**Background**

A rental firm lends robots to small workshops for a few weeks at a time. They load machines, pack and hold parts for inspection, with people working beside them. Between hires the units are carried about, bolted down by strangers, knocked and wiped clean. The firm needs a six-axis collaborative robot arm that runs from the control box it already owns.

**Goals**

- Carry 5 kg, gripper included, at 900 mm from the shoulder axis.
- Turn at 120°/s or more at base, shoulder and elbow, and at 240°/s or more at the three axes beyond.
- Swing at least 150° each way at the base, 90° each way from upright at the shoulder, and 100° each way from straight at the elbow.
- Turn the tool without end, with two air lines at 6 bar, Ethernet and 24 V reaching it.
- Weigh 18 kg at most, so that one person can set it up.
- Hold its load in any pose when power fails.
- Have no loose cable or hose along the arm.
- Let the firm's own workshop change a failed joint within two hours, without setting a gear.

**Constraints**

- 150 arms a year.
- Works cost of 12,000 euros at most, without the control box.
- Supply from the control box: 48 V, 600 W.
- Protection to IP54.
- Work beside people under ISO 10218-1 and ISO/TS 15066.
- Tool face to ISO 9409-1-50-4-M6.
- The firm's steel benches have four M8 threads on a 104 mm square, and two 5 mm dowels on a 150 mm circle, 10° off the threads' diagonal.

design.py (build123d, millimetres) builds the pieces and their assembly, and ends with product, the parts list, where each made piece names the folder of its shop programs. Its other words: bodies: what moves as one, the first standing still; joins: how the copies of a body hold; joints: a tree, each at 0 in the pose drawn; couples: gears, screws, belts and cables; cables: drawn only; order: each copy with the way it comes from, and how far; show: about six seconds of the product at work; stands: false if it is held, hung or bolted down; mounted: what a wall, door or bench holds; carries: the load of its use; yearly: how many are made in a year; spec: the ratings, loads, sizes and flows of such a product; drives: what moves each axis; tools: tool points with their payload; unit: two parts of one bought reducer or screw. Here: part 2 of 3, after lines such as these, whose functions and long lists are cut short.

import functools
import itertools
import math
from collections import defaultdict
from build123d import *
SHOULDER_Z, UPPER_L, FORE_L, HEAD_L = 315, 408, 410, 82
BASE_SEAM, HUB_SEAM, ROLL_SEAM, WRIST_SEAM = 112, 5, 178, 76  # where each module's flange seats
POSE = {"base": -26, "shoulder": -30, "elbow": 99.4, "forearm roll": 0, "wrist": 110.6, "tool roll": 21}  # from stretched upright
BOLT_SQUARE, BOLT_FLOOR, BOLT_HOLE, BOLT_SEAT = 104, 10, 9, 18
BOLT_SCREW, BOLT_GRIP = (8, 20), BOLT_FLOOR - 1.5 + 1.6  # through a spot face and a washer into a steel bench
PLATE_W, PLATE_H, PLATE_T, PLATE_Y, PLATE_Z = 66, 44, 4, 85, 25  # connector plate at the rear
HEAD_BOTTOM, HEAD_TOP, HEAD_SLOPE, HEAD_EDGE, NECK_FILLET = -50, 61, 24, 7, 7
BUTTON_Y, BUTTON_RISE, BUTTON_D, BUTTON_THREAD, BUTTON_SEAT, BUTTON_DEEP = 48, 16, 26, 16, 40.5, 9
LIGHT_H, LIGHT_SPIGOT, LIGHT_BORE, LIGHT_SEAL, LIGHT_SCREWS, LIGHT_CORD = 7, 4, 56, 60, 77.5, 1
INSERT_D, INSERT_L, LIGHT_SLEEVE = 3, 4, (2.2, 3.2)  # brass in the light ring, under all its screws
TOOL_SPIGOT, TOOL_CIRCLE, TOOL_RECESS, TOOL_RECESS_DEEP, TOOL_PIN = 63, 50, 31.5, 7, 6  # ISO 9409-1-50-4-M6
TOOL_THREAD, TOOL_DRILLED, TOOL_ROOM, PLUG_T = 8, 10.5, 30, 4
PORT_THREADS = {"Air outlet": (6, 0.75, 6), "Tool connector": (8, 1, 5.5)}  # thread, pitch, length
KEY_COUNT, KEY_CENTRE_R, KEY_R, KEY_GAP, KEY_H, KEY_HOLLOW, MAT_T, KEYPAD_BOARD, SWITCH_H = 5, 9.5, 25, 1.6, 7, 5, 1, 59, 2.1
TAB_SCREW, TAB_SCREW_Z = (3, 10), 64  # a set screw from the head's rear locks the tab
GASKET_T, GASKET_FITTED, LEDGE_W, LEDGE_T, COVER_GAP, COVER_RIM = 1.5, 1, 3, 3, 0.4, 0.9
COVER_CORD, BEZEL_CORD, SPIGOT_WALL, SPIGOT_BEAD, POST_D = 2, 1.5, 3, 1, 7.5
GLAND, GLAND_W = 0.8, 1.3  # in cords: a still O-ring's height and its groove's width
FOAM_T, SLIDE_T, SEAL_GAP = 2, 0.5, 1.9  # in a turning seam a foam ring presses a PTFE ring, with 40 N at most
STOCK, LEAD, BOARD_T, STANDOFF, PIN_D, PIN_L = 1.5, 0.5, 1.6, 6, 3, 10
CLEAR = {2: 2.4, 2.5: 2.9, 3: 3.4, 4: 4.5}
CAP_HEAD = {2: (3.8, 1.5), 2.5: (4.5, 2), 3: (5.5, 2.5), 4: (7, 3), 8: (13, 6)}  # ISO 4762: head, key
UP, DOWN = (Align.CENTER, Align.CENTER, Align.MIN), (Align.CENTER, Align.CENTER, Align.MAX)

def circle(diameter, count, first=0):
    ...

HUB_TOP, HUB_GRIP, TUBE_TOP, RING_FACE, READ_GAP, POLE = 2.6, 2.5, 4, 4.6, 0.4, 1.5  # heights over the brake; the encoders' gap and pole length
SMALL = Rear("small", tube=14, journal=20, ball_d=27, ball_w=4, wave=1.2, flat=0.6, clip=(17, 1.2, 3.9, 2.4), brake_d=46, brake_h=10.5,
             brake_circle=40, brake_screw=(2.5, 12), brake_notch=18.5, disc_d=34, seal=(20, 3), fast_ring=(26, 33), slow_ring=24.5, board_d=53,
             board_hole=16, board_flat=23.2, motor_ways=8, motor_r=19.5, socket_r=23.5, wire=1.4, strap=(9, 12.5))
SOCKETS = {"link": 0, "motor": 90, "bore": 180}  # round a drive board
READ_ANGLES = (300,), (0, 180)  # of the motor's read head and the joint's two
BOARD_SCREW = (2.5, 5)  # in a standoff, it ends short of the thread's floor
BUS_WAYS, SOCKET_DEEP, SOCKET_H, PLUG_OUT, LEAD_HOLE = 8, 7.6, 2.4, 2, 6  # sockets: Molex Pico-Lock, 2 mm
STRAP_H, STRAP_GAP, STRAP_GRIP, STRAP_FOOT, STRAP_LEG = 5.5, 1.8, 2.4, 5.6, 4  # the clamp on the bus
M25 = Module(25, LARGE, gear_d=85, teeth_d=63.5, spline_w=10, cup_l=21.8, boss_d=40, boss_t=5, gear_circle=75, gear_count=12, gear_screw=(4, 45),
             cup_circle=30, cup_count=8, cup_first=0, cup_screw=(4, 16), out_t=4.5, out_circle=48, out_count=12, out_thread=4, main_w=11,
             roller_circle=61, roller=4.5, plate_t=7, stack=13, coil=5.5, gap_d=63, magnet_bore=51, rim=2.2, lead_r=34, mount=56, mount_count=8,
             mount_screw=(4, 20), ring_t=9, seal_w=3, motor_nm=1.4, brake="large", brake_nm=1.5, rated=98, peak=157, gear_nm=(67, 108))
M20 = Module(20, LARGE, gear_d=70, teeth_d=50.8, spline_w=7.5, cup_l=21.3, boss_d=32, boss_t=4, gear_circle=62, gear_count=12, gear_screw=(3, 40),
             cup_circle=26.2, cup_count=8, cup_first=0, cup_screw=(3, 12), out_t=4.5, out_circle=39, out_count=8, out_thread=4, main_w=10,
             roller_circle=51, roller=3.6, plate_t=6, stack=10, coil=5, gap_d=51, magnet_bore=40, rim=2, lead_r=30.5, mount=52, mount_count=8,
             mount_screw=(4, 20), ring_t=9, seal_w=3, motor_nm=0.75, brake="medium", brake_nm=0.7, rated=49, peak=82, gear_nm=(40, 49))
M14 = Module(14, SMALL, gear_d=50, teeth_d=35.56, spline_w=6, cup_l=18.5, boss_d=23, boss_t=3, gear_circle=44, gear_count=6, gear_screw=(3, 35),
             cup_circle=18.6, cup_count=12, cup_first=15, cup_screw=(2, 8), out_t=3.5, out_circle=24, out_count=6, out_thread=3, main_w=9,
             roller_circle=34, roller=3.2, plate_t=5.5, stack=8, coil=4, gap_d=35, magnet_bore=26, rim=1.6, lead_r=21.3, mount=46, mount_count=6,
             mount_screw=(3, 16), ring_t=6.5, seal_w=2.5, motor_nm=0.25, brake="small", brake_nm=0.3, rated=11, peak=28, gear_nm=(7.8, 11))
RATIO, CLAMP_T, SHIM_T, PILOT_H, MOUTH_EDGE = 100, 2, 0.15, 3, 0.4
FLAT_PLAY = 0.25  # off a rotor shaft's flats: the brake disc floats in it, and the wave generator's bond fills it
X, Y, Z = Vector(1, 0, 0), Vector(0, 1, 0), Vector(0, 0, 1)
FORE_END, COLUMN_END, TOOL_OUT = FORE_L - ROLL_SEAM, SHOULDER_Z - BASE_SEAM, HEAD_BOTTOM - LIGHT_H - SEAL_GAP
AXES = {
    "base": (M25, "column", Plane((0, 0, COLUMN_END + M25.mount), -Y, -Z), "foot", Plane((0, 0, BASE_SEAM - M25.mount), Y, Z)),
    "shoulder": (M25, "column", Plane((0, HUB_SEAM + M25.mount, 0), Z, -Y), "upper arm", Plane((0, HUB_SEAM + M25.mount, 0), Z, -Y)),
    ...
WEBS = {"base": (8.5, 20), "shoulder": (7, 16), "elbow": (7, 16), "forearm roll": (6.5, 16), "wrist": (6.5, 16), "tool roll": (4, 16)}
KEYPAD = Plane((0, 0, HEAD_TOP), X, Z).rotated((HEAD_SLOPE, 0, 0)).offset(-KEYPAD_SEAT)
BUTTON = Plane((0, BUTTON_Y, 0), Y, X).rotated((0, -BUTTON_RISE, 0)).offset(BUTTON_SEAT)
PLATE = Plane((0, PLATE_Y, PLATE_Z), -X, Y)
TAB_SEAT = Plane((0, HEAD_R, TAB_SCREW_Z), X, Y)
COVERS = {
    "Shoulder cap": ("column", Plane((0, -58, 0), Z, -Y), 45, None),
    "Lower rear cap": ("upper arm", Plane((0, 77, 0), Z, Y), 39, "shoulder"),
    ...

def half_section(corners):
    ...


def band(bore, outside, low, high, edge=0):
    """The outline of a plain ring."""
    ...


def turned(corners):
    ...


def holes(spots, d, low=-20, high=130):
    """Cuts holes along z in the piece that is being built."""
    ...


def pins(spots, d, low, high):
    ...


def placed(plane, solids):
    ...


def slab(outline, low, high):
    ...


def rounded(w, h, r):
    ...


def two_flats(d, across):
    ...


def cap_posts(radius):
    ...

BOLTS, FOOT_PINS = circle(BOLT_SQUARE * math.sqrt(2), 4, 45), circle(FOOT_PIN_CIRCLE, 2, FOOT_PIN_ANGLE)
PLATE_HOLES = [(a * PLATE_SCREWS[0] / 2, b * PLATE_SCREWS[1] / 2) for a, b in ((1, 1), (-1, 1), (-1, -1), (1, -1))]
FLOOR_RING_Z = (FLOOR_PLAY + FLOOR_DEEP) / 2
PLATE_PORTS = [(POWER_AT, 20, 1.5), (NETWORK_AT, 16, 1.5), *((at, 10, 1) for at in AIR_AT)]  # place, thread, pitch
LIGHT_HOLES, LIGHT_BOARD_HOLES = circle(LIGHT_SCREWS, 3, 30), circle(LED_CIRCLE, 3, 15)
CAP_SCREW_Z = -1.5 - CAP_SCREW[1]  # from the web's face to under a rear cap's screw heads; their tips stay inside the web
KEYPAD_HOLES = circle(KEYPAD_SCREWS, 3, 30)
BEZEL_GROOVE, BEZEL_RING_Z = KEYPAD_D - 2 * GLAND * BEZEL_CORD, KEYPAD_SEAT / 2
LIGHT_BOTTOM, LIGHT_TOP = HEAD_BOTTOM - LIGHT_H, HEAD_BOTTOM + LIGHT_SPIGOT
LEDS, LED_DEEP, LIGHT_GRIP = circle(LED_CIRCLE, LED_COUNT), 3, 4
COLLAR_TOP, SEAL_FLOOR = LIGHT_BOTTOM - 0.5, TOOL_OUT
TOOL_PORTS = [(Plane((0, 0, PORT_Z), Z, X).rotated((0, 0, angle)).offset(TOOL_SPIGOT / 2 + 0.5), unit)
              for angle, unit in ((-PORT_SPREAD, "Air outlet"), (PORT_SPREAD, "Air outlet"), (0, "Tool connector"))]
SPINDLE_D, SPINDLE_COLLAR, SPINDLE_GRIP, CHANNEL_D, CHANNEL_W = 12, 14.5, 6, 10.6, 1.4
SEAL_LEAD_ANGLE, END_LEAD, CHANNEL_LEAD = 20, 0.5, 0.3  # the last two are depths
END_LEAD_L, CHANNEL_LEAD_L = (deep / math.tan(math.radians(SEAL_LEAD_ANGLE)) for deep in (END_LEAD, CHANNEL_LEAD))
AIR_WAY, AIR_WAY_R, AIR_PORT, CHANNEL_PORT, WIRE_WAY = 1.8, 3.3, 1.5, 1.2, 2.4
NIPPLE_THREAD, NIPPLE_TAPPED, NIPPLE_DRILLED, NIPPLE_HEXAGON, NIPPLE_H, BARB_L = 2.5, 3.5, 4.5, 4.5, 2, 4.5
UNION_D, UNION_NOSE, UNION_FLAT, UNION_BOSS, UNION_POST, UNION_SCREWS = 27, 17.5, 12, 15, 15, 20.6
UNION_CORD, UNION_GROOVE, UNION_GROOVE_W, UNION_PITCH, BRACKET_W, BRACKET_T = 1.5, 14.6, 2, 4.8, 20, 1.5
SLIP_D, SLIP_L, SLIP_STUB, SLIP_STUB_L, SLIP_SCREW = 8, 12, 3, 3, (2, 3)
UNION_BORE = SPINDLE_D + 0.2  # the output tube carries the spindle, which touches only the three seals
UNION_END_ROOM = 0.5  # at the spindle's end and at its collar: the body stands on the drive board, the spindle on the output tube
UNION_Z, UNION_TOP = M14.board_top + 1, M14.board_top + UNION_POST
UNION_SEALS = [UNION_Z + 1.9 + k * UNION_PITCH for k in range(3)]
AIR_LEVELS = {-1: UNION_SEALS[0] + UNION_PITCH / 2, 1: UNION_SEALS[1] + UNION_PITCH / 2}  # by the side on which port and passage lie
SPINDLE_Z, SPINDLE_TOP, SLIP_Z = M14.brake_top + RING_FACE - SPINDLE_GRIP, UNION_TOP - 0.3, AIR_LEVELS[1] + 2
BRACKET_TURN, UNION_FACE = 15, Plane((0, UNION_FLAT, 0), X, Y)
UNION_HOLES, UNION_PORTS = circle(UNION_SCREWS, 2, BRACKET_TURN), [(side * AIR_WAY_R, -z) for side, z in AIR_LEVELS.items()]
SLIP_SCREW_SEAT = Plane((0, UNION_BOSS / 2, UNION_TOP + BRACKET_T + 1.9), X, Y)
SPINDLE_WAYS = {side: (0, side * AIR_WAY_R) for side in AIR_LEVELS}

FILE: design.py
SPINDLE = [(WIRE_WAY, SPINDLE_Z), (SPINDLE_D - 0.04, SPINDLE_Z, 0.3), (SPINDLE_D - 0.04, SPINDLE_Z + SPINDLE_GRIP),
           (SPINDLE_COLLAR, SPINDLE_Z + SPINDLE_GRIP), (SPINDLE_COLLAR, UNION_Z - UNION_END_ROOM), (SPINDLE_D, UNION_Z - UNION_END_ROOM),
           (SPINDLE_D, SPINDLE_TOP - END_LEAD_L), (SPINDLE_D - 2 * END_LEAD, SPINDLE_TOP),
           (SLIP_D + 0.6, SPINDLE_TOP), (SLIP_D + 0.6, SLIP_Z - 0.3), (SLIP_STUB, SLIP_Z - 0.3), (SLIP_STUB, SLIP_Z - SLIP_STUB_L),
           (WIRE_WAY, SLIP_Z - SLIP_STUB_L)]
UNION_BODY = [(UNION_BORE, UNION_Z, 0.3), (UNION_NOSE, UNION_Z), (UNION_NOSE, UNION_Z + 1.7), (UNION_D, UNION_Z + 1.7, 0.3),
              (UNION_D, UNION_TOP, 0.3), (UNION_BOSS, UNION_TOP), (UNION_BOSS, UNION_TOP + 5.5, 0.3), (SLIP_D + 0.1, UNION_TOP + 5.5),
              (SLIP_D + 0.1, SPINDLE_TOP + UNION_END_ROOM), (UNION_BORE, SPINDLE_TOP + UNION_END_ROOM)]


def spindle_port(side):
    """Where a channel is drilled through to its passage."""
    return Plane((0, side * CHANNEL_D / 2, AIR_LEVELS[side]), X, -side * Y)


def channel_outline(z):
    """An air channel, with the seals' lead-in at both edges."""
    half, foot = CHANNEL_W / 2, SPINDLE_D - 2 * CHANNEL_LEAD
    side = [(CHANNEL_D, half), (foot, half), (SPINDLE_D, half + CHANNEL_LEAD_L), (SPINDLE_D + 1, half + CHANNEL_LEAD_L)]
    return [(d, z + off) for d, off in side] + [(d, z - off) for d, off in side[::-1]]


def make_union_spindle():
    with BuildPart() as spindle:
        revolve(half_section(SPINDLE), Axis.Z)
        for side, z in AIR_LEVELS.items():
            revolve(half_section(channel_outline(z)), Axis.Z, mode=Mode.SUBTRACT)
            holes([SPINDLE_WAYS[side]], AIR_WAY, SPINDLE_Z, z + CHANNEL_PORT / 2)
            add(placed(spindle_port(side), pins([(0, 0)], CHANNEL_PORT, -1, CHANNEL_D / 2 - AIR_WAY_R)), mode=Mode.SUBTRACT)
        holes(SPINDLE_WAYS.values(), 3, SPINDLE_Z, SPINDLE_Z + NIPPLE_TAPPED)
        holes(SPINDLE_WAYS.values(), 2.5, SPINDLE_Z, SPINDLE_Z + NIPPLE_DRILLED)
    return spindle.part


def make_union_body():
    with BuildPart() as body:
        revolve(half_section(UNION_BODY), Axis.Z)
        for z in UNION_SEALS:
            revolve(half_section(band(0, UNION_GROOVE, z - UNION_GROOVE_W / 2, z + UNION_GROOVE_W / 2)), Axis.Z, mode=Mode.SUBTRACT)
        split(bisect_by=UNION_FACE, keep=Keep.BOTTOM)
        for d, deep in ((3, NIPPLE_TAPPED), (2.5, NIPPLE_DRILLED), (AIR_PORT, UNION_FLAT - AIR_WAY_R)):
            add(placed(UNION_FACE, pins(UNION_PORTS, d, -deep, 0)), mode=Mode.SUBTRACT)
        add(placed(SLIP_SCREW_SEAT, pins([(0, 0)], SLIP_SCREW[0], -UNION_BOSS / 2, 0)), mode=Mode.SUBTRACT)
        holes(UNION_HOLES, 2, UNION_TOP - 5.5, UNION_TOP)
        holes(UNION_HOLES, 1.6, UNION_TOP - 7, UNION_TOP)
    return body.part


BRACKET_L, BRACKET_HOLES = SMALL.brake_circle + 8, [(circle(SMALL.brake_circle, 2), CLEAR[2.5]), (circle(UNION_SCREWS, 2), CLEAR[2]),
                                                    ([(0, 0)], UNION_BOSS + 0.4)]


def make_slip_ring_bracket():
    """It keeps the union's body from turning; its screws are tightened once the body has centred on the spindle."""
    with BuildPart() as bracket:
        extrude(rounded(BRACKET_L, BRACKET_W, BRACKET_W / 2 - 1), BRACKET_T)
        for spots, d in BRACKET_HOLES:
            holes(spots, d)
    return bracket.part


# ---- Pieces of a joint module that the shop makes, in the module's axes
def gear_housing_outline(m):
    cup_room, front = m.teeth_d + 2.5, m.main_top - 3
    return [(m.gear_d, front, LEAD), (m.body_d, front, LEAD), (m.body_d, m.split - m.flange_t), (m.flange_d, m.split - m.flange_t, LEAD),
            (m.flange_d, m.split), (m.gear_d, m.split, 0.3), (m.gear_d, m.spline_z), (cup_room, m.spline_z), (cup_room, m.main_top),
            (m.gear_d, m.main_top)]


def make_gear_housing(m):
    with BuildPart() as housing:
        revolve(half_section(gear_housing_outline(m)), Axis.Z)
        holes(m.gear_holes, CLEAR[m.gear_screw[0]], m.main_top, m.spline_z)
        holes(m.mount_holes, CLEAR[m.mount_screw[0]])
        holes(m.join_holes, CLEAR[3])
    return housing.part


def bearing_plate_outline(m):
    r, top, seat_top = m.rear, m.plate_z + m.plate_t, m.front_ball + m.rear.ball_w
    boss = [(r.ball_d + 5, top), (r.ball_d + 5, seat_top)] if seat_top > top + 0.1 else []
    return [(r.ball_d - 3, m.plate_z), (m.gear_d - 0.02, m.plate_z, 0.3), (m.gear_d - 0.02, top, LEAD), *boss,
            (r.ball_d + 0.02, seat_top, 0.3), (r.ball_d + 0.02, m.front_ball), (r.ball_d - 3, m.front_ball)]


def make_bearing_plate(m):
    """The gear's screws go in from here, so that no heads turn past the lines in the next link."""
    with BuildPart() as plate:
        revolve(half_section(bearing_plate_outline(m)), Axis.Z)
        holes(m.gear_holes, CLEAR[m.gear_screw[0]])
        if m.open_pockets:
            with BuildSketch(Plane.XY.offset(m.gear_seat)), PolarLocations(m.gear_d / 2, m.gear_count):
                SlotCenterToCenter(m.gear_d - m.gear_circle, m.gear_pocket)
            extrude(amount=m.plate_t, mode=Mode.SUBTRACT)
        else:
            holes(m.gear_holes, m.gear_pocket, m.gear_seat)
    return plate.part


def coil_room(m):
    """Diameters of the ring-shaped room for the rear end windings, round the bearing's boss."""
    return m.rear.ball_d + 5, m.gear_d - 2 * m.rim + 2


def motor_housing_outline(m):
    r, neck = m.rear, m.mount + m.ring_t
    return [(m.gear_d + 0.04, m.split, LEAD), (m.flange_d, m.split), (m.flange_d, m.mount, 0.3), (m.body_d - 0.08, m.mount), (m.body_d - 0.08, neck),
            (m.body_d - 0.6, neck + 1), (m.body_d - 0.6, m.back, LEAD), (r.ball_d - 4, m.back), (r.ball_d - 4, m.back - m.lip),
            (r.ball_d, m.back - m.lip), (r.ball_d, m.rear_ball, 0.3), (coil_room(m)[1], m.rear_ball), (coil_room(m)[1], m.stack_top),
            (m.gear_d + 0.04, m.stack_top)]


def make_motor_housing(m):
    with BuildPart() as housing:
        revolve(half_section(motor_housing_outline(m)), Axis.Z)
        revolve(half_section(band(*coil_room(m), m.rear_ball, m.wall_z)), Axis.Z, mode=Mode.SUBTRACT)
        holes(m.mount_holes, CLEAR[m.mount_screw[0]])
        holes(m.join_holes, 3)
        holes(m.mount_pin, PIN_D)
        holes(m.rear.brake_holes, m.rear.brake_screw[0], m.wall_z)
        holes(m.lead_hole, LEAD_HOLE, m.wall_z)
    return housing.part


def shaft_flats(m):
    """From and to of the flats that drive the wave generator and the brake disc."""
    return (m.spline_z - m.rear.clip[1] - 2.3, m.front_ball + 0.2), (m.back + 1, m.brake_top + m.rear.shaft_top - HUB_GRIP - 0.3)


def rotor_shaft_outline(m):
    r, (front, shoulder), (_, step) = m.rear, *shaft_flats(m)
    small, groove, collar, hub, magnets = r.shaft_end - 0.02, m.spline_z - r.clip[1] - 0.1, r.journal + 2.5, m.magnet_bore - 0.04, m.stack_z - 2
    end = m.brake_top + r.shaft_top
    return [(r.shaft_bore, front), (small, front, 0.3), (small, groove), (r.clip[0], groove), (r.clip[0], m.spline_z), (small, m.spline_z),
            (small, shoulder), (r.journal, shoulder, 0.3), (r.journal, m.front_ball + r.ball_w), (collar, m.front_ball + r.ball_w),
            (collar, magnets - 1.3), (hub + 3, magnets - 1.3), (hub + 3, magnets), (hub, magnets), (hub, m.stack_top + 2, LEAD),
            (collar, m.stack_top + 2), (collar, m.rear_ball), (r.journal, m.rear_ball), (r.journal, m.rear_ball + r.ball_w + 1, 0.3),
            (small, m.rear_ball + r.ball_w + 1), (small, step, 0.3), (r.hub_seat - 0.03, step), (r.hub_seat - 0.03, end, 0.3), (r.shaft_bore, end)]


def make_rotor_shaft(m):
    r = m.rear
    with BuildPart() as shaft:
        revolve(half_section(rotor_shaft_outline(m)), Axis.Z)
        for low, high in shaft_flats(m):
            with Locations(*[(0, side * ((r.across_flats - FLAT_PLAY) / 2 + 2), low) for side in (1, -1)]):
                Box(r.shaft_end, 4, high - low, align=UP, mode=Mode.SUBTRACT)
    return shaft.part


def encoder_hub_outline(r):
    (seal, wide), (track, outside), low = r.seal, r.fast_ring, r.shaft_top - HUB_GRIP
    return [(r.hub_seat, low, 0.3), (seal + 2, low), (seal + 2, HUB_TOP - 2), (outside, HUB_TOP - 2), (outside, HUB_TOP - 1),
            (track - 0.03, HUB_TOP - 1), (track - 0.03, HUB_TOP, 0.3), (seal, HUB_TOP, 0.3), (seal, HUB_TOP - wide), (r.tube + 1, HUB_TOP - wide),
            (r.tube + 1, r.shaft_top), (r.hub_seat, r.shaft_top)]


def make_encoder_hub(r):
    """On the rotor's end; it carries the motor's encoder ring, and the seal that keeps the gear's grease from brake and board."""
    return turned(encoder_hub_outline(r))


def output_shaft_outline(m):
    tube, pilot, end = m.rear.tube, m.pilot_d - 0.03, m.brake_top + TUBE_TOP
    return [(tube - 2, -PILOT_H, LEAD), (pilot, -PILOT_H, 0.3), (pilot, 0), (m.out_d, 0, 0.3), (m.out_d, m.out_t, 0.3), (tube - 0.02, m.out_t),
            (tube - 0.02, end, 0.3), (tube - 2, end, MOUTH_EDGE)]


def make_output_shaft(m):
    """Its tube centres the cup on the main bearing, and carries the joint's encoder ring."""
    with BuildPart() as shaft:
        revolve(half_section(output_shaft_outline(m)), Axis.Z)
        holes(m.out_holes, CLEAR[m.out_thread])
        holes(m.out_pin, PIN_D)
    return shaft.part


def cup_washer(m, thick):
    with BuildPart() as ring:
        revolve(half_section(band(m.rear.tube + 0.3, m.boss_d, 0, thick)), Axis.Z)
        holes(m.cup_holes, CLEAR[m.cup_screw[0]])
    return ring.part


def make_clamp_ring(m):
    return cup_washer(m, CLAMP_T)


# ---- Bought pieces of a joint module
def make_friction_shim(m):
    """Under the cup's boss, where the screws alone would slip before the gear's peak torque."""
    return cup_washer(m, SHIM_T)


def roller_track(m):
    return m.roller_circle, m.roller * 0.707, m.out_t + m.main_w / 2


def make_main_outer_ring(m):
    pitch, h, mid = roller_track(m)
    with BuildPart() as ring:
        revolve(half_section([(pitch + 0.5, m.out_t), (m.gear_d, m.out_t, LEAD), (m.gear_d, m.main_top, LEAD), (pitch + 0.5, m.main_top),
                              (pitch + 0.5, mid + h), (pitch + 0.5 + 2 * h, mid), (pitch + 0.5, mid - h)]), Axis.Z)
        holes(m.gear_holes, m.gear_screw[0])
    return ring.part


def cup_thread(m):
    return m.cup_screw[1] - m.boss_t - CLAMP_T + 1


def make_main_inner_ring(m):
    pitch, h, mid = roller_track(m)  # the rollers are drawn as one ridge
    with BuildPart() as ring:
        revolve(half_section([(m.rear.tube, m.out_t, LEAD), (pitch - 0.5, m.out_t), (pitch - 0.5, mid - h), (pitch, mid - h), (pitch + 2 * h, mid),
                              (pitch, mid + h), (pitch - 0.5, mid + h), (pitch - 0.5, m.main_top), (m.boss_d, m.main_top),
                              (m.boss_d, m.cup_z - SHIM_T), (m.rear.tube, m.cup_z - SHIM_T)]), Axis.Z)
        holes(m.out_holes, m.out_thread, m.out_t, m.main_top + 0.5)
        holes(m.cup_holes, m.cup_screw[0], m.cup_z - cup_thread(m))
        holes(m.out_pin, PIN_D, m.out_t, m.out_t + 3)
    return ring.part


def make_circular_spline(m):
    with BuildPart() as ring:
        revolve(half_section(band(1.002 * m.teeth_d, m.gear_d, m.spline_z, m.plate_z, 0.4)), Axis.Z)  # the fine teeth are drawn smooth
        holes(m.gear_holes, CLEAR[m.gear_screw[0]])
    return ring.part


def make_flexspline(m):
    d, t, low = 0.993 * m.teeth_d, 0.012 * m.teeth_d, m.cup_z
    with BuildPart() as cup:
        revolve(half_section([(m.rear.tube, low), (m.boss_d, low), (m.boss_d, low + t / 2), (d - 8 * t, low + t / 2), (d - t, low + 4 * t),
                              (d - t, m.spline_z - t), (d, m.spline_z), (d, m.plate_z - 0.3), (d - 3 * t, m.plate_z - 0.3),
                              (d - 3 * t, low + 4.5 * t), (d - 9 * t, low + 1.5 * t), (m.boss_d, low + 1.5 * t), (m.boss_d, low + m.boss_t),
                              (m.rear.tube, low + m.boss_t)]), Axis.Z)
        holes(m.cup_holes, CLEAR[m.cup_screw[0]])
    return cup.part


def make_wave_generator(m):
    r, ball, track, top = m.rear, 0.07 * m.teeth_d, 0.82 * m.teeth_d, m.plate_z - 0.3  # the oval, a few tenths, isn't drawn
    with BuildPart() as cam:
        revolve(half_section(band(0, 0.95 * m.teeth_d, m.spline_z, top)), Axis.Z)
        revolve(half_section(band(track - ball, track + ball, top - ball, top)), Axis.Z, mode=Mode.SUBTRACT)
        add(pins(circle(track, 23), ball * 1.1, top - ball, top - 0.5))
        revolve(half_section(band(0, r.journal + 2.5, top, m.front_ball)), Axis.Z)  # its hub bears on the front bearing's inner ring
        add(slab(two_flats(r.shaft_end, r.across_flats), m.spline_z, m.front_ball), mode=Mode.SUBTRACT)
    return cam.part


def make_stator_stack(m):
    with BuildPart() as stack:
        revolve(half_section(band(m.gap_d, m.gear_d, m.stack_z, m.stack_top)), Axis.Z)
        with Locations((0, 0, m.stack_z)), PolarLocations(m.gap_d / 2, 18):
            Box(2.4, 1.2, m.stack, align=UP, mode=Mode.SUBTRACT)
    return stack.part


def make_stator_windings(m):
    with BuildPart() as windings:
        for low, end in ((m.stack_z - m.coil, m.stack_z - m.coil), (m.stack_top, m.stack_top + m.coil)):
            revolve(half_section(band(m.gap_d + 2.6, m.gear_d - 2 * m.rim, low, low + m.coil)), Axis.Z)
            with Locations((0, 0, end)), PolarLocations((m.gap_d + m.gear_d) / 4, 18, 10):
                Box(m.gear_d / 4, 1, m.coil * 1.5, mode=Mode.SUBTRACT)
    return windings.part


def make_magnet_rotor(m):
    outside = m.gap_d - 1.2
    with BuildPart() as rotor:
        revolve(half_section(band(m.magnet_bore, outside, m.stack_z - 2, m.stack_top + 2)), Axis.Z)
        with Locations((0, 0, m.stack_z - 2)), PolarLocations(outside / 2, 20):
            Box((outside - m.magnet_bore) * 0.55, 0.5, m.stack + 4, align=UP, mode=Mode.SUBTRACT)
    return rotor.part


def make_ball_outer_ring(r):
    return turned(band(0.35 * r.journal + 0.65 * r.ball_d - 0.2 * r.ball_w, r.ball_d, 0, r.ball_w, 0.3))


def make_ball_inner_ring(r):
    return turned(band(r.journal, 0.35 * r.journal + 0.65 * r.ball_d - 0.2 * r.ball_w - 0.2, 0, r.ball_w, 0.3))


def make_wave_washer(r):
    thick = r.wave / 4
    crest = (r.wave - thick) / 2
    edge = lambda d: Edge.make_spline([(x, y, crest + crest * math.cos(3 * math.atan2(y, x))) for x, y in circle(d, 24)], periodic=True)
    with BuildPart() as washer:
        extrude(Face.make_surface_from_curves(edge(r.ball_d - 0.6 * r.ball_w - 1), edge(r.ball_d - 0.4)), thick, dir=Z)
    return washer.part


def make_circlip(r):
    groove, thick, lug, wide = r.clip  # DIN 471
    with BuildPart() as clip:
        with BuildSketch():
            with Locations((0, 0.2 * wide)):
                Circle(groove / 2 + 0.8 * wide)
            with Locations((0, -0.3 * groove)):
                Rectangle(12, groove, align=(Align.CENTER, Align.MAX))
            Circle(groove / 2 + lug, mode=Mode.INTERSECT)
            Circle(groove / 2, mode=Mode.SUBTRACT)
            Rectangle(4, groove, align=(Align.CENTER, Align.MAX), mode=Mode.SUBTRACT)
        extrude(amount=thick)
        holes([(side * 4, -math.sqrt((groove / 2 + lug - 2) ** 2 - 16)) for side in (1, -1)], 2)
    return clip.part


def make_brake_body(r):
    """Friction flange, armature and coil body; drawn released."""
    bore, screw = r.shaft_end + 5, r.brake_screw[0]
    with BuildPart() as body:
        revolve(half_section([(bore, 0), (r.brake_d, 0), (r.brake_d, 1.4), (r.brake_d - 1, 1.4), (r.brake_d - 1, 3.6), (r.brake_d, 3.6),
                              (r.brake_d, r.brake_h, LEAD), (bore, r.brake_h), (bore, 3.6), (r.disc_d + 1, 3.6), (r.disc_d + 1, 1.4),
                              (bore, 1.4)]), Axis.Z)
        holes(r.brake_holes, screw + 0.2)
        holes(r.brake_holes, CAP_HEAD[screw][0] + 0.3, r.brake_h - screw)
        holes(r.board_holes, 2.5, r.brake_h - 6.5)
        notch = Pos(r.brake_notch + 10, 0) * slab(rounded(20, 7, 2), 0, r.brake_h)  # the motor's leads pass here
        add(Rot(0, 0, SOCKETS["motor"]) * notch, mode=Mode.SUBTRACT)
    return body.part


def make_brake_disc(r):
    with BuildPart() as disc:
        revolve(half_section([(0, 1.5), (r.disc_d, 1.5), (r.disc_d, 3.5), (r.shaft_end + 4, 3.5), (r.shaft_end + 4, 6.5), (0, 6.5)]), Axis.Z)
        add(slab(two_flats(r.shaft_end, r.across_flats), 0, 7), mode=Mode.SUBTRACT)
    return disc.part


def make_shaft_seal(r):
    """Its ribs are drawn 0.05 into the hub, and its lip 0.15 into the tube."""
    outside, wide = r.seal
    return turned([(outside - 1.6, 0), (outside + 0.1, 0, 0.3), (outside + 0.1, wide), (r.tube + 1.2, wide), (r.tube - 0.3, wide - 2),
                   (r.tube + 0.7, wide - 2.3), (r.tube + 2.2, wide - 0.8), (outside - 1.6, wide - 0.8)])


def make_motor_encoder_ring(r):
    return turned(band(*r.fast_ring, HUB_TOP - 1, RING_FACE))


def make_joint_encoder_ring(r):
    """Its lip stops on the tube's end, and so sets the gap to the read heads."""
    low, lip = HUB_TOP + 0.4, r.tube - 1.8
    return turned([(r.tube, low), (r.slow_ring, low), (r.slow_ring, RING_FACE), (lip, RING_FACE), (lip, TUBE_TOP), (r.tube, TUBE_TOP)])


def encoder_tracks(r):
    """Diameters at which the motor's and the joint's ring are read."""
    return sum(r.fast_ring) / 2, r.slow_ring - 3.5


def read_heads(r):
    """Under a drive board: one for the motor, and two for the joint, opposed, so that a shift of the tube's end cancels.
    Each is given as its place and its turn, which lays it square to its track."""
    return [(circle(track, 1, angle)[0], angle) for track, angles in zip(encoder_tracks(r), READ_ANGLES) for angle in angles]


def make_read_head():
    with BuildPart() as head:
        Box(3, 3, STANDOFF - RING_FACE - READ_GAP, align=DOWN)
    return head.part


def make_socket(ways):
    """A side-entry socket with its latched, keyed plug; the mouth is at x = 0 and looks along +x."""
    with BuildPart() as socket:
        Box(SOCKET_DEEP, 2 * ways + 4, SOCKET_H, align=(Align.MAX, Align.CENTER, Align.MIN))
        with Locations((0, 0, 0.3)):
            Box(PLUG_OUT, 2 * ways + 1, SOCKET_H - 0.5, align=(Align.MIN, Align.CENTER, Align.MIN))
        with Locations((-1, 0, SOCKET_H)):
            Box(3, ways, 0.6, mode=Mode.SUBTRACT)
    return socket.part


def socket_place(r, job):
    """On a drive board's top. The socket for the wires from the bore looks inward."""
    mouths = {"link": Pos(r.socket_r, 0), "motor": Pos(r.motor_r, 0), "bore": Pos(r.socket_r - SOCKET_DEEP, 0) * Rot(0, 0, 180)}
    return Rot(0, 0, SOCKETS[job]) * mouths[job]


# ---- Other bought pieces
def make_screw(d, length):
    head, key = CAP_HEAD[d]
    with BuildPart() as screw:
        revolve(half_section([(0, -length), (d, -length, 0.12 * d), (d, 0), (head, 0), (head, d, 0.1 * d), (0, d)]), Axis.Z)
        with BuildSketch(Plane.XY.offset(d)):
            RegularPolygon(key / 2, 6, major_radius=False)
        extrude(amount=-0.55 * d, mode=Mode.SUBTRACT)
    return screw.part


def make_set_screw(d, length):
    with BuildPart() as screw:
        revolve(half_section([(0, -length), (d, -length, 0.12 * d), (d, 0), (0, 0)]), Axis.Z)
        with BuildSketch():
            RegularPolygon({2: 0.9, 3: 1.5}[d] / 2, 6, major_radius=False)
        extrude(amount=-0.55 * d, mode=Mode.SUBTRACT)
    return screw.part


def make_insert():
    return turned(band(2, INSERT_D, -INSERT_L, 0))


def make_light_sleeve():
    return turned(band(*LIGHT_SLEEVE, -LIGHT_GRIP, 0))


def make_tapping_screw():
    with BuildPart() as screw:
        revolve(half_section([(0, -6.5), (2.2, -6.5, 0.6), (2.2, 0), (4.2, 0), (4.2, 1.8, 0.7), (0, 1.8)]), Axis.Z)
        with Locations((0, 0, 1.8)), PolarLocations(0, 2, 0, 180):
            Box(2, 0.5, 1.6, mode=Mode.SUBTRACT)
    return screw.part


def make_washer():
    return turned(band(8.4, 16, 0, 1.6))


def make_spring_pin():
    with BuildPart() as pin:
        revolve(half_section([(PIN_D - 1.2, 0), (PIN_D, 0, 0.3), (PIN_D, PIN_L, 0.3), (PIN_D - 1.2, PIN_L)]), Axis.Z)
        Box(0.36, PIN_D, PIN_L, align=(Align.CENTER, Align.MAX, Align.MIN), mode=Mode.SUBTRACT)
    return pin.part


def make_flange_plug():
    """An end cover; its ribs are drawn 0.1 into the bore that they grip."""
    return turned([(0, 0), (TOOL_ROOM - 0.2, 0, 0.3), (TOOL_ROOM - 0.2, 1.2), (TOOL_ROOM + 0.2, 1.5), (TOOL_ROOM + 0.2, PLUG_T, LEAD),
                   (TOOL_ROOM - 3, PLUG_T), (TOOL_ROOM - 3, 1.2), (0, 1.2)])


STANDOFFS = {STANDOFF: (6, 4.5), UNION_POST: (5, 5)}  # by length: the stud, and the depth of the thread


def make_standoff(length):
    male, female = STANDOFFS[length]
    with BuildPart() as standoff:
        with BuildSketch():
            RegularPolygon(2.5, 6, major_radius=False)
        extrude(amount=length)
        Cylinder(1.25, male, align=DOWN)
        holes([(0, 0)], 2.5, length - female)
    return standoff.part


def make_o_ring(bore, cord):
    with BuildPart() as ring:
        Torus((bore + cord) / 2, cord / 2)
    return ring.part


def threaded_unit(thread, tail, hexagon, hexagon_h, nose, nose_h, mouth, mouth_deep, bore=0):
    """A fitting or connector that is screwed in down to its hexagon."""
    with BuildPart() as unit:
        with BuildSketch():
            RegularPolygon(hexagon / 2, 6, major_radius=False)
        extrude(amount=hexagon_h)
        revolve(half_section([(0, -tail), (thread, -tail, LEAD), (thread, 0.1), (nose, 0.1), (nose, nose_h, LEAD), (0, nose_h)]), Axis.Z)
        holes([(0, 0)], mouth, nose_h - mouth_deep)
        if bore:
            holes([(0, 0)], bore)
        else:
            add(pins(circle(mouth / 2, 4, 45), mouth / 7, nose_h - mouth_deep, nose_h - 1.5))
    return unit.part


def make_power_connector():
    return threaded_unit(20, 14, 24, 4, 23, 18, 19, 12)


def make_network_connector():
    return threaded_unit(16, 14, 18, 4, 15, 9, 12, 7)


def make_air_inlet():
    return threaded_unit(10, 16, 12, 4, 10, 13, 4.2, 11, TUBE_D + 0.1)


def barb(root, way=1):
    """For a 3 x 2 tube."""
    return turned([(1.2, root), (2, root), (2, root + way * 2), (2.5, root + way * 2), (1.8, root + way * BARB_L), (1.2, root + way * BARB_L)])


def make_air_outlet():
    thread, _, length = PORT_THREADS["Air outlet"]
    with BuildPart() as outlet:
        add(threaded_unit(thread, length, 8, 5, 7.8, 18, 4.2, 12, 1.2))
        add(barb(-length, -1))
    return outlet.part


def make_nipple():
    with BuildPart() as nipple:
        with BuildSketch():
            RegularPolygon(NIPPLE_HEXAGON / 2, 6, major_radius=False)
        extrude(amount=NIPPLE_H)
        Cylinder(1.5, NIPPLE_THREAD, align=DOWN)
        holes([(0, 0)], 1.2)
        add(barb(NIPPLE_H))
    return nipple.part


def make_tool_connector():
    thread, _, length = PORT_THREADS["Tool connector"]
    return threaded_unit(thread, length, 9, 2.5, 8, 8, 5.6, 6)


def make_neck_button():
    return turned([(0, -BUTTON_DEEP), (BUTTON_THREAD, -BUTTON_DEEP, LEAD), (BUTTON_THREAD, 0), (BUTTON_D, 0), (BUTTON_D, 2.2, 1), (18, 2.2),
                   (18, 1.2), (16, 1.2), (16, 2.6, 0.8), (0, 2.6)])


def make_slip_ring_stator():
    top = SLIP_Z + SLIP_L
    return turned([(SLIP_STUB + 0.1, SLIP_Z), (SLIP_D, SLIP_Z, 0.3), (SLIP_D, top, 0.3), (0, top), (0, top - 1.9), (SLIP_STUB + 0.1, top - 1.9)])


def make_slip_ring_rotor():
    return turned(band(0, SLIP_STUB - 0.04, SLIP_Z - SLIP_STUB_L, SLIP_Z + SLIP_L - 2, 0.3))


# ---- Lines inside the arm. Two air tubes and the network cable lie side by side; the bus's cores lie on them.
BEND, TUBE_D, NETWORK_D, CORE_D, CORE_LAYER, WIRE_Z = 3.05, 3, 3.5, 2, 2.8, 1.2  # bend radius in diameters
RIBBON = [(TUBE_D, "blue plastic", -AIR_WAY_R), (NETWORK_D, "green plastic", 0), (TUBE_D, "blue plastic", AIR_WAY_R)]  # diameter, finish, place
BUS = [("red plastic", -2.1), ("grey plastic", 0), ("black plastic", 2.1)]
J2_BOARD, J3_BOARD = (HUB_SEAM + m.mount - m.board_top for m in (M25, M20))
HALF_WAY = [(0, 50, 0), (0, 73.6, 0), (0, 73.6, 27.2), (0, 55, 57), (-10, 51.7, 75), (-40, 42, 130), (-42, -12, 167)]
# The ribbon's corners in each link, from bore to bore. The wave in the upper arm is the slack by which its couplings are drawn out.
WAYS = {
    "column": [(0, 0, 160), (0, 0, 132), (0, J2_BOARD - 4.6, 80), (0, J2_BOARD - 4.6, 0), (0, -36, 0)],
    "upper arm": HALF_WAY + [(-44, 52, UPPER_L / 2)] + [(x, y, UPPER_L - z) for x, y, z in HALF_WAY[::-1]],
    "elbow link": [(0, -28, 0), (0, J3_BOARD - 6, 0), (0, J3_BOARD - 6, 55), (0, 0, 118), (0, 0, 150)],
    "forearm": [(0, 0, 190), (0, 0, 172), (0, 24, 164), (0, 66, 127), (0, 102, 58), (0, 114, 37.3), (0, 133.5, 19.1), (0, 133.5, 0), (0, 112, 0)],
    "head": [(0, 50, 0), (0, 32, 0), (0, 32, 16)],
}
# Each line has a coupling behind the elbow's window and one under the hatch, between this corner and the next, where the lines fan out
COUPLED, FAN = {"upper arm": 9, "forearm": 2}, (2.5, 3.1)
COUPLINGS = {"Air coupling": (6.5, 20), "Network coupling": (7, 44), "Bus coupling": (9, 25)}  # thickness, length
# A shrink sleeve keeps the lines off the edges of each window: the corners between which it lies, and which way round
SLEEVES = {"shoulder": (2, 3, X), "elbow": (-3, -4, -X), "wrist": (-3, -4, -X)}
SLEEVE_T, SLEEVE_L, SLEEVE_BEND, BUSH_L = 0.4, 14, 30, 4.5
LINER_BORE, LINER_T, LINER_FLARE = 11.1, 0.51, 17  # PTFE tube of 7/16 x 0.020 inch, tight in the output tube


def lane_corners(link, across, layer=0):
    """A line beside the ribbon's middle: across it, and a layer further out on its first or last bend."""
    corners, moved = WAYS[link], []
    flat = [Vector(0, y, z) for _, y, z in corners]
    normals = [X.cross((b - a).normalized()) for a, b in zip(flat, flat[1:])]
    for k, (corner, before, after) in enumerate(zip(corners, normals[:1] + normals, normals + normals[-1:])):
        wide, high = FAN if link in COUPLED and k - COUPLED[link] in (0, 1) else (1, 1)
        moved.append(Vector(corner) + X * across * (1 if layer else wide) + (before + after) * (high * layer / (1 + before.dot(after))))
    return moved


def coupling_seat(link, across, layer=0):
    start, end = lane_corners(link, across, layer)[COUPLED[link]:][:2]
    return Plane((start + end) / 2, (end - start).cross(X).cross(end - start), end - start)


def make_coupling(name):
    """Plug and socket, or a union with its two release rings, about the middle."""
    thick, length = COUPLINGS[name]
    with BuildPart() as coupling:
        if name == "Bus coupling":
            Box(thick + 4, thick, length / 2, align=DOWN)
            Box(thick + 3, thick - 2, length / 2, align=UP)
            with Locations((0, thick / 2 - 0.5, 0)):
                Box(4, 1, 9, align=UP)
        else:
            Cylinder(thick / 2, length - 5)
            Cylinder(thick / 2 - 0.8, length)
    return coupling.part


def make_sleeve(bend=0):
    """Shrunk on the lines, with the bus to +y; it may start in their bend."""
    low, across, high = AIR_WAY_R - (NETWORK_D - TUBE_D) / 2, BUS[-1][1], CORE_LAYER + (CORE_D - NETWORK_D) / 2
    with BuildPart() as sleeve:
        with BuildSketch() as section:
            middles = Polygon((-low, 0), (low, 0), (across, high), (-across, high), align=None, mode=Mode.PRIVATE)
            offset(middles, NETWORK_D / 2 + SLEEVE_T, mode=Mode.ADD)
            offset(middles, NETWORK_D / 2, mode=Mode.SUBTRACT)
        extrude(amount=SLEEVE_L)
        if bend:
            revolve(section.sketch, Axis((0, BEND * NETWORK_D, 0), X), bend)
    return sleeve.part


def make_bore_bush():
    """It lines the forearm's web, where the lines bend as they leave the output tube."""
    with BuildPart() as bush:
        revolve(half_section(band(SMALL.tube - 1.6, M14.pilot_d - 0.2, -BUSH_L, 0)), Axis.Z)
        fillet(bush.faces().sort_by(Axis.Z)[0].inner_wires().edges(), 1.2)
    return bush.part


def make_bore_liner():
    """The lines twist in it at forearm roll and wrist; its flare covers the tube's rear mouth, and lies captive under the board."""
    outside, face = LINER_BORE + 2 * LINER_T, M14.brake_top + RING_FACE
    with BuildPart() as liner:
        revolve(half_section([(LINER_BORE, -PILOT_H), (outside, -PILOT_H), (outside, face), (LINER_FLARE, face),
                              (LINER_FLARE, face + LINER_T), (LINER_BORE, face + LINER_T)]), Axis.Z)
        fillet(liner.faces().sort_by(Axis.Z)[-1].inner_wires().edges(), 2 * LINER_T)
    return liner.part


# ---- Where everything stands
BENCH = Pos(0, 0, BOLT_SCREW[1] - BOLT_GRIP)  # its face, over the tips of the mounting screws
ARM = BENCH * Rot(0, 0, POSE["base"]) * Pos(0, 0, SHOULDER_Z)
FRAMES = {"foot": BENCH, "column": ARM * Rot(0, 180, 0), "upper arm": ARM * Rot(0, POSE["shoulder"], 0)}
FRAMES["elbow link"] = FRAMES["upper arm"] * Pos(0, 0, UPPER_L) * Rot(0, POSE["elbow"], 0)
WRIST = FRAMES["elbow link"] * Rot(0, 0, POSE["forearm roll"]) * Pos(0, 0, FORE_L)
FRAMES["forearm"], FRAMES["head"] = WRIST * Rot(0, 180, 0), WRIST * Rot(0, POSE["wrist"] - 180, 0)
FRAMES["flange"] = FRAMES["head"] * Rot(0, 0, POSE["tool roll"])
HOUSING = {axis: FRAMES[holder] * seat.location for axis, (_, holder, seat, _, _) in AXES.items()}
OUTPUT = {axis: FRAMES[driven] * face.location for axis, (_, _, _, driven, face) in AXES.items()}
KEYS_AT, PLATE_AT, FLIP = FRAMES["head"] * KEYPAD.location, BENCH * PLATE.location * Pos(0, 0, PLATE_T), Rot(180, 0, 0)
places, bodies, joins, units = defaultdict(list), defaultdict(list), [], {}


def point(frame, *spot):
    return [round(v, 3) for v in (frame * Pos(*spot)).position]


def way(frame, *direction):
    return [round(v, 6) for v in (Rotation(*frame.orientation) * Pos(*direction)).position]


def put(piece, body, frame, spots=((0, 0),), z=0, turn=Location()):
    """Places copies of a piece on a body, and gives their names."""
    names = []
    for x, y in spots:
        places[piece].append(frame * Pos(x, y, z) * turn)
        names.append(f"{piece}-{len(places[piece])}")
    bodies[body] += names
    return names


def screws(size, body, frame, spots, z, turn=Location()):
    return put("Screw M{}x{}".format(*size), body, frame, spots, z, turn)


def join(how, these, that):
    joins.extend([this, that[0], how] for this in these)
    return these


def step(copies, frame=None, side=1, travel=130):
    """A step of assembly, along the frame's z."""
    return {"put": copies} if frame is None else {"put": copies, "from": way(frame, 0, 0, side), "travel": travel}


def group(name, *steps):
    return {"group": name, "steps": list(steps)}

def module_steps(axis):
    """Places a joint module's pieces; gives the steps that build it on the bench."""
    m, holder, _, driven, _ = AXES[axis]
    r, at, out, rotor, n = m.rear, HOUSING[axis], OUTPUT[axis], f"{axis} rotor", m.size
    fixed = lambda piece, z=0, spots=((0, 0),): put(piece, holder, at, spots, z)
    fast = lambda piece, z=0: put(piece, rotor, at, z=z)
    slow = lambda piece, z=0, spots=((0, 0),): put(piece, driven, out, spots, z)
    shaft, housing, plate, tube = fast(f"Rotor shaft {n}"), fixed(f"Motor housing {n}"), fixed(f"Bearing plate {n}"), slow(f"Output shaft {n}")
    stator = join("glue", fixed(f"Stator {n}"), housing) + fixed(f"Windings {n}")
    magnets, cup = join("glue", fast(f"Magnet rotor {n}"), shaft), slow(f"Flexspline {n}")
    cam = join("glue", fast(f"Wave generator {n}"), shaft)  # bonded, cam and shaft are as stiff as a hollow gear's one-piece generator
    hub = join("glue", fast(f"Encoder hub {r.name}", m.brake_top), shaft)
    ball = lambda z: fixed(f"Ball bearing {r.name}, outer ring", z) + join("press", fast(f"Ball bearing {r.name}, inner ring", z), shaft)
    floating, locating = ball(m.rear_ball), ball(m.front_ball)
    join("glue", locating[:1], plate)  # with the circlip, this takes the gear's thrust both ways; the wave washer only preloads
    board = fixed(f"Drive board {r.name}", m.board_z)
    sockets = [put(f"Socket {r.motor_ways if job == 'motor' else BUS_WAYS}-way", holder, at * Pos(0, 0, m.board_top) * socket_place(r, job))[0]
               for job in SOCKETS if (axis, job) != ("tool roll", "bore")]
    heads = [put("Read head", holder, at, [spot], m.board_z, Rot(0, 0, angle))[0] for spot, angle in read_heads(r)]
    units[axis] = {"motor": [stator[0], magnets[0]], "gear": cam + cup}
    steps = [
        group(f"{axis} gear", step(fixed(f"Main bearing {n}, outer ring") + slow(f"Main bearing {n}, inner ring")), step(tube, at, -1),
              step(join("press", slow("Spring pin", m.out_t + 3 - PIN_L, m.out_pin), tube), at, -1),
              step(slow(f"Friction shim {n}", m.cup_z - SHIM_T), at), step(cup, at), step(slow(f"Clamp ring {n}", m.cup_z + m.boss_t), at),
              step(screws(m.cup_screw, driven, out, m.cup_holes, m.cup_z + m.boss_t + CLAMP_T), at), step(fixed(f"Gear housing {n}"), at),
              step(fixed(f"Circular spline {n}"), at)),
        group(f"{axis} cartridge", step(shaft), step(magnets, at), step(floating, at), step(locating, at, -1), step(plate, at, -1), step(cam, at, -1),
              step(fast(f"Circlip {r.name}", m.spline_z - r.clip[1]), at, -1), step([f"@{axis} gear"], at, -1),
              step(screws(m.gear_screw, holder, at, m.gear_holes, m.gear_seat), at)),
        group(f"{axis} hub", step(hub), step(join("press", fast(f"Shaft seal {r.name}", m.brake_top + HUB_TOP - r.seal[1]), hub), at),
              step(join("glue", fast(f"Motor encoder ring {r.name}", m.brake_top), hub), at)),
        group(f"{axis} board", step(board), step(join("solder", sockets, board), at),
              step(join("solder", heads, board), at, -1)),
    ]
    bench = [
        step(housing), step(stator, at, -1), step(fixed(f"Wave washer {r.name}", m.rear_ball + r.ball_w), at, -1),
        step([f"@{axis} cartridge"], at, -1), step(screws((3, 10), holder, at, m.join_holes, m.split - m.flange_t, FLIP), at, -1),
        step(join("press", fixed("Spring pin", m.split, m.mount_pin), housing), at),
        step(fixed(f"Brake {m.brake}", m.back) + fast(f"Brake disc {m.brake}", m.back), at),
        step(screws(r.brake_screw, holder, at, r.brake_holes, m.brake_top - r.brake_screw[0]), at), step([f"@{axis} hub"], at),
        step(join("glue", slow(f"Joint encoder ring {r.name}", m.brake_top), tube), at),
        *([step(join("press", slow("Bore liner"), tube), at)] if axis in ("forearm roll", "wrist") else []),
        step(fixed(f"Standoff {STANDOFF}", m.brake_top, r.board_holes), at), step([f"@{axis} board"], at),
    ]
    if axis == "tool roll":
        groups, fitting = union_steps(tube)
        return [*steps, *groups, group(f"{axis} module", *bench, *fitting)]
    return [*steps, group(f"{axis} module", *bench, step(screws(BOARD_SCREW, holder, at, r.board_holes[::3], m.board_top), at),
                          step(fixed(f"Cable clamp {r.name}", m.board_top), at),
                          step(screws((2.5, 8), holder, at, r.board_holes[1:3], m.board_top + STRAP_GRIP), at))]


def union_steps(tube):
    """The groups of the rotary union, and the steps that fit them behind the tool roll's board."""
    at, still, turning = HOUSING["tool roll"], FRAMES["head"] * Pos(0, 0, TOOL_OUT), FRAMES["flange"] * Pos(0, 0, TOOL_OUT)
    face, lock = still * UNION_FACE.location, still * SLIP_SCREW_SEAT.location
    spindle, posts = join("glue", put("Union spindle", "flange", turning), tube), SMALL.board_holes[::2]
    capsule = put("Slip ring stator", "head", still) + join("glue", put("Slip ring rotor", "flange", turning), spindle)
    return [
        group("spindle", step(spindle), step(put("Nipple", "flange", turning, SPINDLE_WAYS.values(), SPINDLE_Z, FLIP), at, -1), step(capsule, at)),
        group("union", step(put("Union body", "head", still)), *[step(put("Union seal", "head", still, z=z), at, -1) for z in UNION_SEALS[::-1]],
              step(put("Nipple", "head", face, UNION_PORTS), face)),
    ], [
        step(screws(BOARD_SCREW, "head", at, SMALL.board_holes[1::2], M14.board_top), at),
        step(put(f"Standoff {UNION_POST}", "head", at, posts, M14.board_top), at), step(["@spindle"], at), step(["@union"], at),
        step(put("Slip ring bracket", "head", still, z=UNION_TOP, turn=Rot(0, 0, BRACKET_TURN)), at),
        step(screws((2, 6), "head", still, UNION_HOLES, UNION_TOP + BRACKET_T), at),
        step(screws(BOARD_SCREW, "head", at, posts, UNION_TOP + BRACKET_T), at),
        step(put("Set screw M{}x{}".format(*SLIP_SCREW), "head", lock, z=SLIP_SCREW[1] + (SLIP_D - UNION_BOSS) / 2), lock),
    ]


def seat_module(axis):
    """The steps that screw a module into the link that holds it, and lay the seam's two rings round its flange."""
    m, holder, at = *AXES[axis][:2], HOUSING[axis]
    steps = [step([f"@{axis} module"], at, -1), step(screws(m.mount_screw, holder, at, m.mount_holes, m.split - m.flange_t, FLIP), at, -1)]
    rings = () if axis == "tool roll" else ((f"Seam seal {m.size}", SLIDE_T), (f"Slide ring {m.size}", 0))
    return steps + [step(put(name, holder, at, z=m.mount - SEAL_GAP + z), at, -1) for name, z in rings]


def output_screws(axis):
    m, driven, (thick, length) = AXES[axis][0], AXES[axis][3], WEBS[axis]
    return step(screws((m.out_thread, length), driven, OUTPUT[axis], m.out_holes, -thick, FLIP), OUTPUT[axis], -1, 70)


def sleeve(name, axis):
    link, (first, second, across) = AXES[axis][3], SLEEVES[axis]
    before, corner, after = (Vector(WAYS[link][k]) for k in (2 * first - second, first, second))
    onward = (after - corner).normalized()
    start = corner + onward * BEND * NETWORK_D * math.tan(math.radians(onward.get_angle(corner - before)) / 2)
    return {"put": put(name, link, FRAMES[link] * Plane(start, across, onward).location), "in_place": "threaded"}


def couplings(link):
    """They go in with the lines: through the upper arm's open hub, and through the hatch."""
    seats = [("Network coupling" if d == NETWORK_D else "Air coupling", coupling_seat(link, across)) for d, _, across in RIBBON]
    seats, steps = [*seats, ("Bus coupling", coupling_seat(link, 0, -CORE_LAYER))], []
    for name, seat in seats if link == "forearm" else seats[::-1]:
        (x, y, z), hatch = seat.origin, COVERS["Hatch"][1]
        moves = [-hatch.x_dir * 22, hatch.z_dir * 60] if link == "forearm" else [Y * (46 - y), Vector(-x, 0, UPPER_L - z), -Y * 70]
        steps.append({"put": put(name, link, FRAMES[link] * seat.location), "path": [way(FRAMES[link], *move) for move in moves]})
    return steps


def screw_on(name, gasket):
    """The steps that fit a rear cap."""
    link, seat, radius, axis = COVERS[name]
    at = FRAMES[link] * seat.location
    return [step(put(gasket, link, at), at, 1, 30), step(put(name, link, FRAMES[link]), at, 1, 30),
            step(put("Sealing screw", link, OUTPUT[axis], cap_posts(radius), CAP_SCREW_Z, FLIP), at, 1, 30)]


def held_by_ring(ring, cover, link):
    return join("press", join("press", ring, cover), [f"{link.capitalize()}-1"])


def ringed(name):
    """A pushed-in cover with its O-ring; a suction cup pulls it out again."""
    link, seat, _, _ = COVERS[name]
    at, lid = FRAMES[link] * seat.location, put(name, link, FRAMES[link])
    ring = held_by_ring(put(f"{name} seal", link, at, z=-GLAND_W * COVER_CORD / 2), lid, link)
    return group(name.lower(), step(lid), step(ring, at, -1, 30))


def push_in(name):
    link, seat, _, _ = COVERS[name]
    return step([f"@{name.lower()}"], FRAMES[link] * seat.location, 1, 30)


def link(name):
    return put(name.capitalize(), name, FRAMES[name])


HEAD, FLANGE = FRAMES["head"], FRAMES["flange"]
KEYPAD_SOCKETS = {"head": 90, "bus in": 210, "bus out": 330}  # round the keypad board's underside
KEYPAD_WAYS = {"head": 10, "bus in": BUS_WAYS, "bus out": BUS_WAYS}  # the head's plug is too wide for the 48 V sockets
KEYPAD_SOCKET_R, KEYPAD_UNDER = 20, -MAT_T - BOARD_T


def keypad_socket(job):
    return KEYPAD.location * Rot(0, 0, KEYPAD_SOCKETS[job]) * Pos(KEYPAD_SOCKET_R, 0, KEYPAD_UNDER) * FLIP


# Screws are of class 12.9, set with thread locker; those at the light ring go in dry, at 0.15 N m. Fittings go in with thread sealant.
# Each module is wired on the bench: the bus's contacts pass its bore one by one and snap into their plug, then the clamp closes on the cores.
# In column, elbow link and head the lines are drawn on through the link, and threaded and plugged before the next module goes in.
# Each of the three ends in tails, which are coupled at the connector plate, at the upper rear cap and under the hatch.
# A module is exchanged whole, with its zero stored on its board; the spring pins clock it to both links.
order = [
    group("connector plate", step(put("Connector plate", "foot", BENCH * PLATE.location)),
          *[step(put(name, "foot", PLATE_AT, [at]), PLATE_AT)
            for name, (at, *_) in zip(("Power connector", "Network connector", "Air inlet", "Air inlet"), PLATE_PORTS)]),
    *[each for axis in AXES for each in module_steps(axis)],
    ringed("Shoulder cap"), ringed("Hatch"),
    group("floor plate", step(put("Floor plate", "foot", BENCH)),
          step(held_by_ring(put("Floor seal", "foot", BENCH, z=FLOOR_RING_Z), ["Floor plate-1"], "foot"), BENCH, -1, 30)),
    group("column", step(link("column")), *seat_module("base"), *seat_module("shoulder")),
    group("elbow link", step(link("elbow link")), *seat_module("elbow"), *seat_module("forearm roll")),
    group("light ring", step(put("Light ring", "head", HEAD)),
          step(join("press", put("Insert M2", "head", HEAD, LIGHT_BOARD_HOLES, LIGHT_TOP), ["Light ring-1"]), HEAD),
          step(put("Light ring sleeve", "head", HEAD, LIGHT_HOLES, HEAD_BOTTOM), HEAD, -1), step(put("Light board", "head", HEAD, z=LIGHT_TOP), HEAD),
          step(screws((2, 6), "head", HEAD, LIGHT_BOARD_HOLES, LIGHT_TOP + BOARD_T), HEAD),
          step(put("Light ring seal", "head", HEAD, z=HEAD_BOTTOM + GLAND * LIGHT_CORD / 2), HEAD),
          step(put("Flange seal", "head", HEAD, z=SEAL_FLOOR + SLIDE_T), HEAD, -1),
          step(put("Flange slide ring", "head", HEAD, z=SEAL_FLOOR), HEAD, -1)),
    group("keypad board", step(put("Keypad board", "head", KEYS_AT, z=KEYPAD_UNDER)),
          step(join("solder", [put(f"Socket {ways}-way", "head", HEAD * keypad_socket(job))[0] for job, ways in KEYPAD_WAYS.items()],
                    ["Keypad board-1"]), KEYS_AT, -1)),
    group("keypad", step(put("Keypad bezel", "head", KEYS_AT)),
          step(held_by_ring(put("Bezel seal", "head", KEYS_AT, z=BEZEL_RING_Z), ["Keypad bezel-1"], "head"), KEYS_AT, -1, 30),
          step(put("Keypad", "head", KEYS_AT), KEYS_AT, -1),
          step(["@keypad board"], KEYS_AT, -1), step(put("Tapping screw", "head", KEYS_AT, KEYPAD_HOLES, KEYPAD_UNDER, FLIP), KEYS_AT, -1)),
    group("head", step(link("head")), step(put("Neck button", "head", HEAD * BUTTON.location), HEAD * BUTTON.location), *seat_module("tool roll"),
          *seat_module("wrist"), step(["@light ring"], HEAD, -1),
          step(screws((2, 8), "head", HEAD, LIGHT_HOLES, HEAD_BOTTOM - LIGHT_GRIP, FLIP), HEAD, -1),
          step(put("Tool flange", "flange", FLANGE), HEAD, -1), output_screws("tool roll"),
          *[step(put(unit, "flange", FLANGE * seat.location), FLANGE * seat.location, 1, 30) for seat, unit in TOOL_PORTS],
          step(join("press", put("Flange plug", "flange", FLANGE, z=TOOL_RECESS_DEEP - 1 - HEAD_L), ["Tool flange-1"]), HEAD, -1),
          step(["@keypad"], KEYS_AT, 1, 30),
          step(put("Set screw M{}x{}".format(*TAB_SCREW), "head", HEAD * TAB_SEAT.location), HEAD * TAB_SEAT.location, 1, 30)),
    step(link("foot")), step(["@column"], BENCH), output_screws("base"),
    step(put("Plate gasket", "foot", BENCH * PLATE.location, z=-GASKET_FITTED), PLATE_AT, 1, 30),
    step(["@connector plate"], PLATE_AT, 1, 40), step(screws((3, 10), "foot", PLATE_AT, PLATE_HOLES, 0), PLATE_AT, 1, 30),
    step(["@floor plate"], BENCH, -1, 30),
    step(link("upper arm"), OUTPUT["shoulder"], -1), output_screws("shoulder"), sleeve("Arm sleeve", "shoulder"),
    *screw_on("Lower rear cap", "Rear cap gasket"), push_in("Shoulder cap"),
    *couplings("upper arm"), step(["@elbow link"], OUTPUT["elbow"]), output_screws("elbow"), sleeve("Arm sleeve", "elbow"),
    *screw_on("Upper rear cap", "Rear cap gasket"),
    step(link("forearm"), OUTPUT["forearm roll"], -1), output_screws("forearm roll"),
    step(join("glue", put("Bore bush", "forearm", OUTPUT["forearm roll"], z=-PILOT_H), ["Forearm-1"]), OUTPUT["forearm roll"], -1, 70),
    step(["@head"], OUTPUT["wrist"]), output_screws("wrist"), sleeve("Wrist sleeve", "wrist"), *screw_on("Wrist cap", "Wrist cap gasket"),
    *couplings("forearm"), push_in("Hatch"),
    *[{"put": put(name, "foot", BENCH, [(x, y)], z), "path": [[0, 0, 20], [x, y, 0]]}
      for name, z in (("Washer M8", BOLT_FLOOR - STOCK), ("Mounting screw", BOLT_GRIP)) for x, y in BOLTS],
]


# ---- The lines, corner by corner
def run(link, corners, frame=Location()):
    return [(link, Vector(point(FRAMES[link] * frame, *corner))) for corner in corners]


def lane(link, across, layer=0, coupling="Bus coupling"):
    """A line's corners in a link; None parts it at its coupling."""
    corners = run(link, lane_corners(link, across, layer))
    if link in COUPLED:
        reach = COUPLINGS[coupling][1] / 2 - 1
        first, second = run(link, [(0, 0, -reach), (0, 0, reach)], coupling_seat(link, across, layer).location)
        corners[COUPLED[link] + 1:COUPLED[link] + 1] = [first, None, second]
    return corners


def cable(d, finish, corners, stiffest=None):
    """A line through its corners, each of them rounded as for the stiffest line that it runs with."""
    heading, radius = [(b - a).normalized() for (_, a), (_, b) in zip(corners, corners[1:])], BEND * (stiffest or d)
    through = [(*corners[0], heading[0])]
    for (body, corner), before, after in zip(corners[1:], heading, heading[1:]):
        half = math.radians(before.get_angle(after)) / 2
        if half < 0.06:
            through.append((body, corner, (before + after).normalized()))
        else:
            reach, bulge = radius * math.tan(half), radius * (1 / math.cos(half) - 1)
            middle = [(body, corner + (after - before).normalized() * bulge, (before + after).normalized())] * (half > 0.4)
            through += [(body, corner - before * reach, before), *middle, (body, corner + after * reach, after)]
    through.append((*corners[-1], heading[-1]))
    return {"d": d, "finish": finish, "through": [[body, [round(v, 2) for v in at], [round(v, 4) for v in to]] for body, at, to in through]}


def lengths(corners):
    """A line's lengths from coupling to coupling."""
    return [list(length) for whole, length in itertools.groupby(corners, bool) if whole]


def in_module(axis, job, corners):
    """Corners (radius, across, z) on the side of one of a drive board's sockets."""
    _, holder, seat, _, _ = AXES[axis]
    return run(holder, corners, seat.location * Rot(0, 0, SOCKETS[job]))


def from_socket(axis, job, across):
    """From a bus socket: over the board's edge, or down the bore."""
    m, z = AXES[axis][0], AXES[axis][0].board_top + WIRE_Z
    if job == "link":
        return in_module(axis, job, [(m.rear.socket_r + PLUG_OUT - 1, across, z), (m.rear.socket_r + PLUG_OUT + 7.3, across, z)])
    return in_module(axis, job, [(m.rear.socket_r - SOCKET_DEEP - PLUG_OUT + 1, across, z), (CORE_LAYER, across, z),
                                 (CORE_LAYER, across, m.brake_top - 6)])


def from_keypad(job, across, out=7):
    return run("head", [(PLUG_OUT - 1, across, WIRE_Z), (PLUG_OUT + out, across, WIRE_Z)], keypad_socket(job))


def round_union(radius, z, *angles):
    """The leads to the keypad lie in loops round the union, so that it is plugged 50 above its seat."""
    return run("head", [(*circle(2 * radius, 1, angle)[0], z) for angle in angles])


def up_to_keypad(job, across, z, aside=0):
    x, y, _ = point(keypad_socket(job), PLUG_OUT + 7 + aside, across, WIRE_Z)
    return run("head", [(x, y, z)]) + from_keypad(job, across)[::-1]


def from_plate(at, tail, x, y=0):
    """From a connector's tail into the base module's bore."""
    start = PLATE.from_local_coords((*at, PLATE_T + 1 - tail))
    return run("foot", [tuple(start), (start.X, 55, start.Z), (x, 25, start.Z), (x, y, start.Z), (x, y, BASE_SEAM - M25.mount + 4)])
